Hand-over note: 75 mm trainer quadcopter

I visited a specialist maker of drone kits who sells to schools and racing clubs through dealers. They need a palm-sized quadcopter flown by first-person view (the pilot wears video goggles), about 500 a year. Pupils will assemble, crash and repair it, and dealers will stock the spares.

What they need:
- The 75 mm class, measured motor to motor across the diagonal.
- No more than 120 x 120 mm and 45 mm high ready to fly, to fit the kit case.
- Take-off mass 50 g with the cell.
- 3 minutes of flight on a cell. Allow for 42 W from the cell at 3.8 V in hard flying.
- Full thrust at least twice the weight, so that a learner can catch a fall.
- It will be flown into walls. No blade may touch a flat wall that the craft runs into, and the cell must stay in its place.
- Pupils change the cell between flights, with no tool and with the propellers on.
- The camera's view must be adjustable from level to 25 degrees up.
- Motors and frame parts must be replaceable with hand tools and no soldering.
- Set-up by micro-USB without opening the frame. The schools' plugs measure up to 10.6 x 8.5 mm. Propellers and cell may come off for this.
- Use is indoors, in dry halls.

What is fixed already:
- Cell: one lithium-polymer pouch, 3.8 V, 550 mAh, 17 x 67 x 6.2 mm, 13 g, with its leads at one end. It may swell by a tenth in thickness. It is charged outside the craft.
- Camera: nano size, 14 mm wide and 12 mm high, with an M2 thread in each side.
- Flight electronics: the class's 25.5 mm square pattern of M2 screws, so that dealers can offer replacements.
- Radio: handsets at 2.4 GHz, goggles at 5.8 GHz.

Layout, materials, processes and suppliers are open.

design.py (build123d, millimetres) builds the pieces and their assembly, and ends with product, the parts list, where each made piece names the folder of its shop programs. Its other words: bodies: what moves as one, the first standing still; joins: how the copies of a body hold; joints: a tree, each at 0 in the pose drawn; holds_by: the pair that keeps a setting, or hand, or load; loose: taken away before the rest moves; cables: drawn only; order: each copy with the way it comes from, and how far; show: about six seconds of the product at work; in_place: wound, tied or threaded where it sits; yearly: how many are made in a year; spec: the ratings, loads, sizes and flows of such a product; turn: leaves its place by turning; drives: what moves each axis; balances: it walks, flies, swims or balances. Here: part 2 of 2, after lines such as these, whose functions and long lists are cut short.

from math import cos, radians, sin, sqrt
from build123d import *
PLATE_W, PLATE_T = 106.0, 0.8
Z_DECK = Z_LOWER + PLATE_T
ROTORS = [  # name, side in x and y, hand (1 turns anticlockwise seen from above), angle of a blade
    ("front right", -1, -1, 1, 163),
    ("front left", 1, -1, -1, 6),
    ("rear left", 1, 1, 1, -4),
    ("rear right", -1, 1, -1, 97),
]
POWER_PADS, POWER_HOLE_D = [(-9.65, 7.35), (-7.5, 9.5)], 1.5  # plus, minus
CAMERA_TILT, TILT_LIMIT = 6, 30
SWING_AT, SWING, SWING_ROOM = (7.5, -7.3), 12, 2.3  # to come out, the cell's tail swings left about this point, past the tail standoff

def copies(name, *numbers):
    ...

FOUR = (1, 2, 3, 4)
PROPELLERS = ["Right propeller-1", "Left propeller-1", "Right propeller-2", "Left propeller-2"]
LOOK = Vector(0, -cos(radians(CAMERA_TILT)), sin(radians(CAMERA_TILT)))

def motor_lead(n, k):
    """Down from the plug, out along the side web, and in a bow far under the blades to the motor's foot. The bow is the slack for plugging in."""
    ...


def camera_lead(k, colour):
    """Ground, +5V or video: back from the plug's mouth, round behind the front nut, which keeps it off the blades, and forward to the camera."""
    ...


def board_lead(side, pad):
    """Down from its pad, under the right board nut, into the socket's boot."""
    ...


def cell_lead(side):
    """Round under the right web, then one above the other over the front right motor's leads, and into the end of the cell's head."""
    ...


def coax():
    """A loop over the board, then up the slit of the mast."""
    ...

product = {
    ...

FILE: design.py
    # Rails
    #   VBAT  3.8 V from the cell (4.35 full, 3 at full throttle): keyed battery plug, power socket, 22 AWG pair, pads J1
    #         16 A peak; 11 A in hard flying, which leaves a sixth of the cell after 2.5 minutes; about 5 A in a hover
    #   +5V   0.5 A from the buck-boost converter: camera, overlay chip and the regulator
    #   +3V3  0.3 A from the regulator: processor, gyro, receiver, video transmitter
    # Loads
    #   four motors: each its own controller and three half bridges, 3.8 A peak, over three 26 AWG leads from J2 to J5; they brake through the bridges and need no encoder
    #   camera: +5V, ground and video over three leads from J6
    #   video antenna: coax from J8; the receiver's ceramic antenna and the gyro are on the board
    # USB carries set-up data and feeds +5V through a diode; it can't reach the cell, which is taken out and charged on the kit's own charger
    # Such a craft has no fuse and no protection chip: the processor measures the cell and warns in the video
    # Stop: the radio's arming switch or a lost link stops the bridges; pulling the battery plug cuts everything
    "cables": [
        *[motor_lead(n, k) for n in range(4) for k in (-1, 0, 1)],
        *[camera_lead(k, colour) for k, colour in ((-1, "black"), (0, "#b3161c"), (1, "#d9a514"))],
        *[board_lead(side, pad) for side, pad in zip((-1, 1), POWER_PADS)],
        *[cell_lead(side) for side in (-1, 1)],
        coax(),
    ],
    "order": [
        {"put": ["Lower plate-1"]},
        *[{"put": [*copies("Motor bush", 2 * n - 1, 2 * n), *[f"Motor {part}-{n}" for part in ("base", "stator", "winding", "bell", "magnets", "shaft")]], "from": [0, 0, 1], "travel": 15} for n in FOUR],
        {"put": copies("Motor screw", *range(1, 13)), "from": [0, 0, -1], "travel": 6},
        {"put": copies("Standoff", *range(1, 6)), "from": [0, 0, 1], "travel": 15},
        {"put": copies("Frame screw", *range(1, 6)), "from": [0, 0, -1], "travel": 8},
        {"put": ["Battery cradle-1"], "from": [0, 0, 1], "travel": 18},
        {"group": "camera", "steps": [
            {"put": ["Camera-1", "Camera lens-1"]},
            {"put": ["Left camera ear-1"], "from": [1, 0, 0], "travel": 10},
            {"put": ["Camera screw-2"], "from": [1, 0, 0], "travel": 10},
            {"put": ["Right camera ear-1"], "from": [-1, 0, 0], "travel": 10},
            {"put": ["Camera screw-1"], "from": [-1, 0, 0], "travel": 10}]},
        {"put": ["@camera"], "from": [0, 0, 1], "travel": 18},
        # The power socket comes with the board, on its soldered lead, and is lowered with it
        {"group": "power socket", "steps": [
            {"put": ["Power socket-1"]},
            {"put": ["Socket clip-1"], "from": [1, 0, 0], "travel": 12}]},
        {"put": ["@power socket"], "from": [0, 0, 1], "travel": 15},
        {"group": "top", "steps": [
            {"put": ["Flight board-1"]},
            {"put": [*copies("Motor socket", *FOUR), "Camera socket-1", "USB socket-1"], "from": [0, 0, -1], "travel": 6},
            {"put": ["Antenna socket-1"], "from": [0, 0, 1], "travel": 6},
            {"put": ["Antenna plug-1"], "from": [0, 0, 1], "travel": 6},
            {"put": copies("Damper", *FOUR), "from": [0, 0, 1], "travel": 8},
            {"put": ["Antenna holder-1"], "from": [0, 0, 1], "travel": 8},
            {"put": ["Upper plate-1"], "from": [0, 0, 1], "travel": 10},  # the antenna is threaded through the aerial hole first
            {"put": copies("Board screw", *FOUR), "from": [0, 0, 1], "travel": 10},
            {"put": copies("Board nut", *FOUR), "from": [0, 0, -1], "travel": 6},  # run up until they just meet the dampers
            {"put": ["Video antenna-1"], "from": [0, 0, 1], "travel": 6},
            # The leads are long enough to be plugged in with the top held 15 above the standoffs
            {"put": copies("Motor plug", *FOUR), "from": [0, 0, -1], "travel": 5},
            {"put": ["Camera plug-1"], "from": [-1, -1, 0], "travel": 6}]},
        {"put": ["@top"], "from": [0, 0, 1], "travel": 15},
        {"put": copies("Frame screw", *range(6, 11)), "from": [0, 0, 1], "travel": 8},
        {"put": ["Clip screw-1"], "from": [0, 0, -1], "travel": 8},
        {"put": PROPELLERS, "from": [0, 0, 1], "travel": 12},  # after the set-up over USB, with a thumb under the motor
        {"put": ["Lens cap-1"], "from": list(LOOK), "travel": 10},
        # Before each flight, with no tool: the cell slides in between the tail standoff and the rear left motor, and swings straight
        {"put": ["Battery-1"], "turn": {"at": [*SWING_AT, Z_DECK], "axis": [0, 0, 1], "angle": -SWING},
         "from": [sin(radians(SWING)), cos(radians(SWING)), 0], "travel": 90},
        {"put": ["Battery strap-1"], "in_place": "threaded"},  # it stays in its slots, and is only loosened for a change
        {"put": ["Battery plug-1"], "path": [[-4, 0, 0], [0, -8, 0], [-40, 0, 0]]},
    ],
    "show": [
        {"move": {"lens cap": 15}, "seconds": 0.7},
        {"move": {"camera tilt": TILT_LIMIT - CAMERA_TILT - 5}, "seconds": 1},
        {"move": {f"{name} rotor": hand * 2880 for name, _, _, hand, _ in ROTORS}, "seconds": 4.5, "steady": True},
    ],
    "spec": {"size": [PLATE_W, PLATE_W, 37], "grams": 50, "volts": 3.8, "watts": 42, "run_hours": 0.05},
}
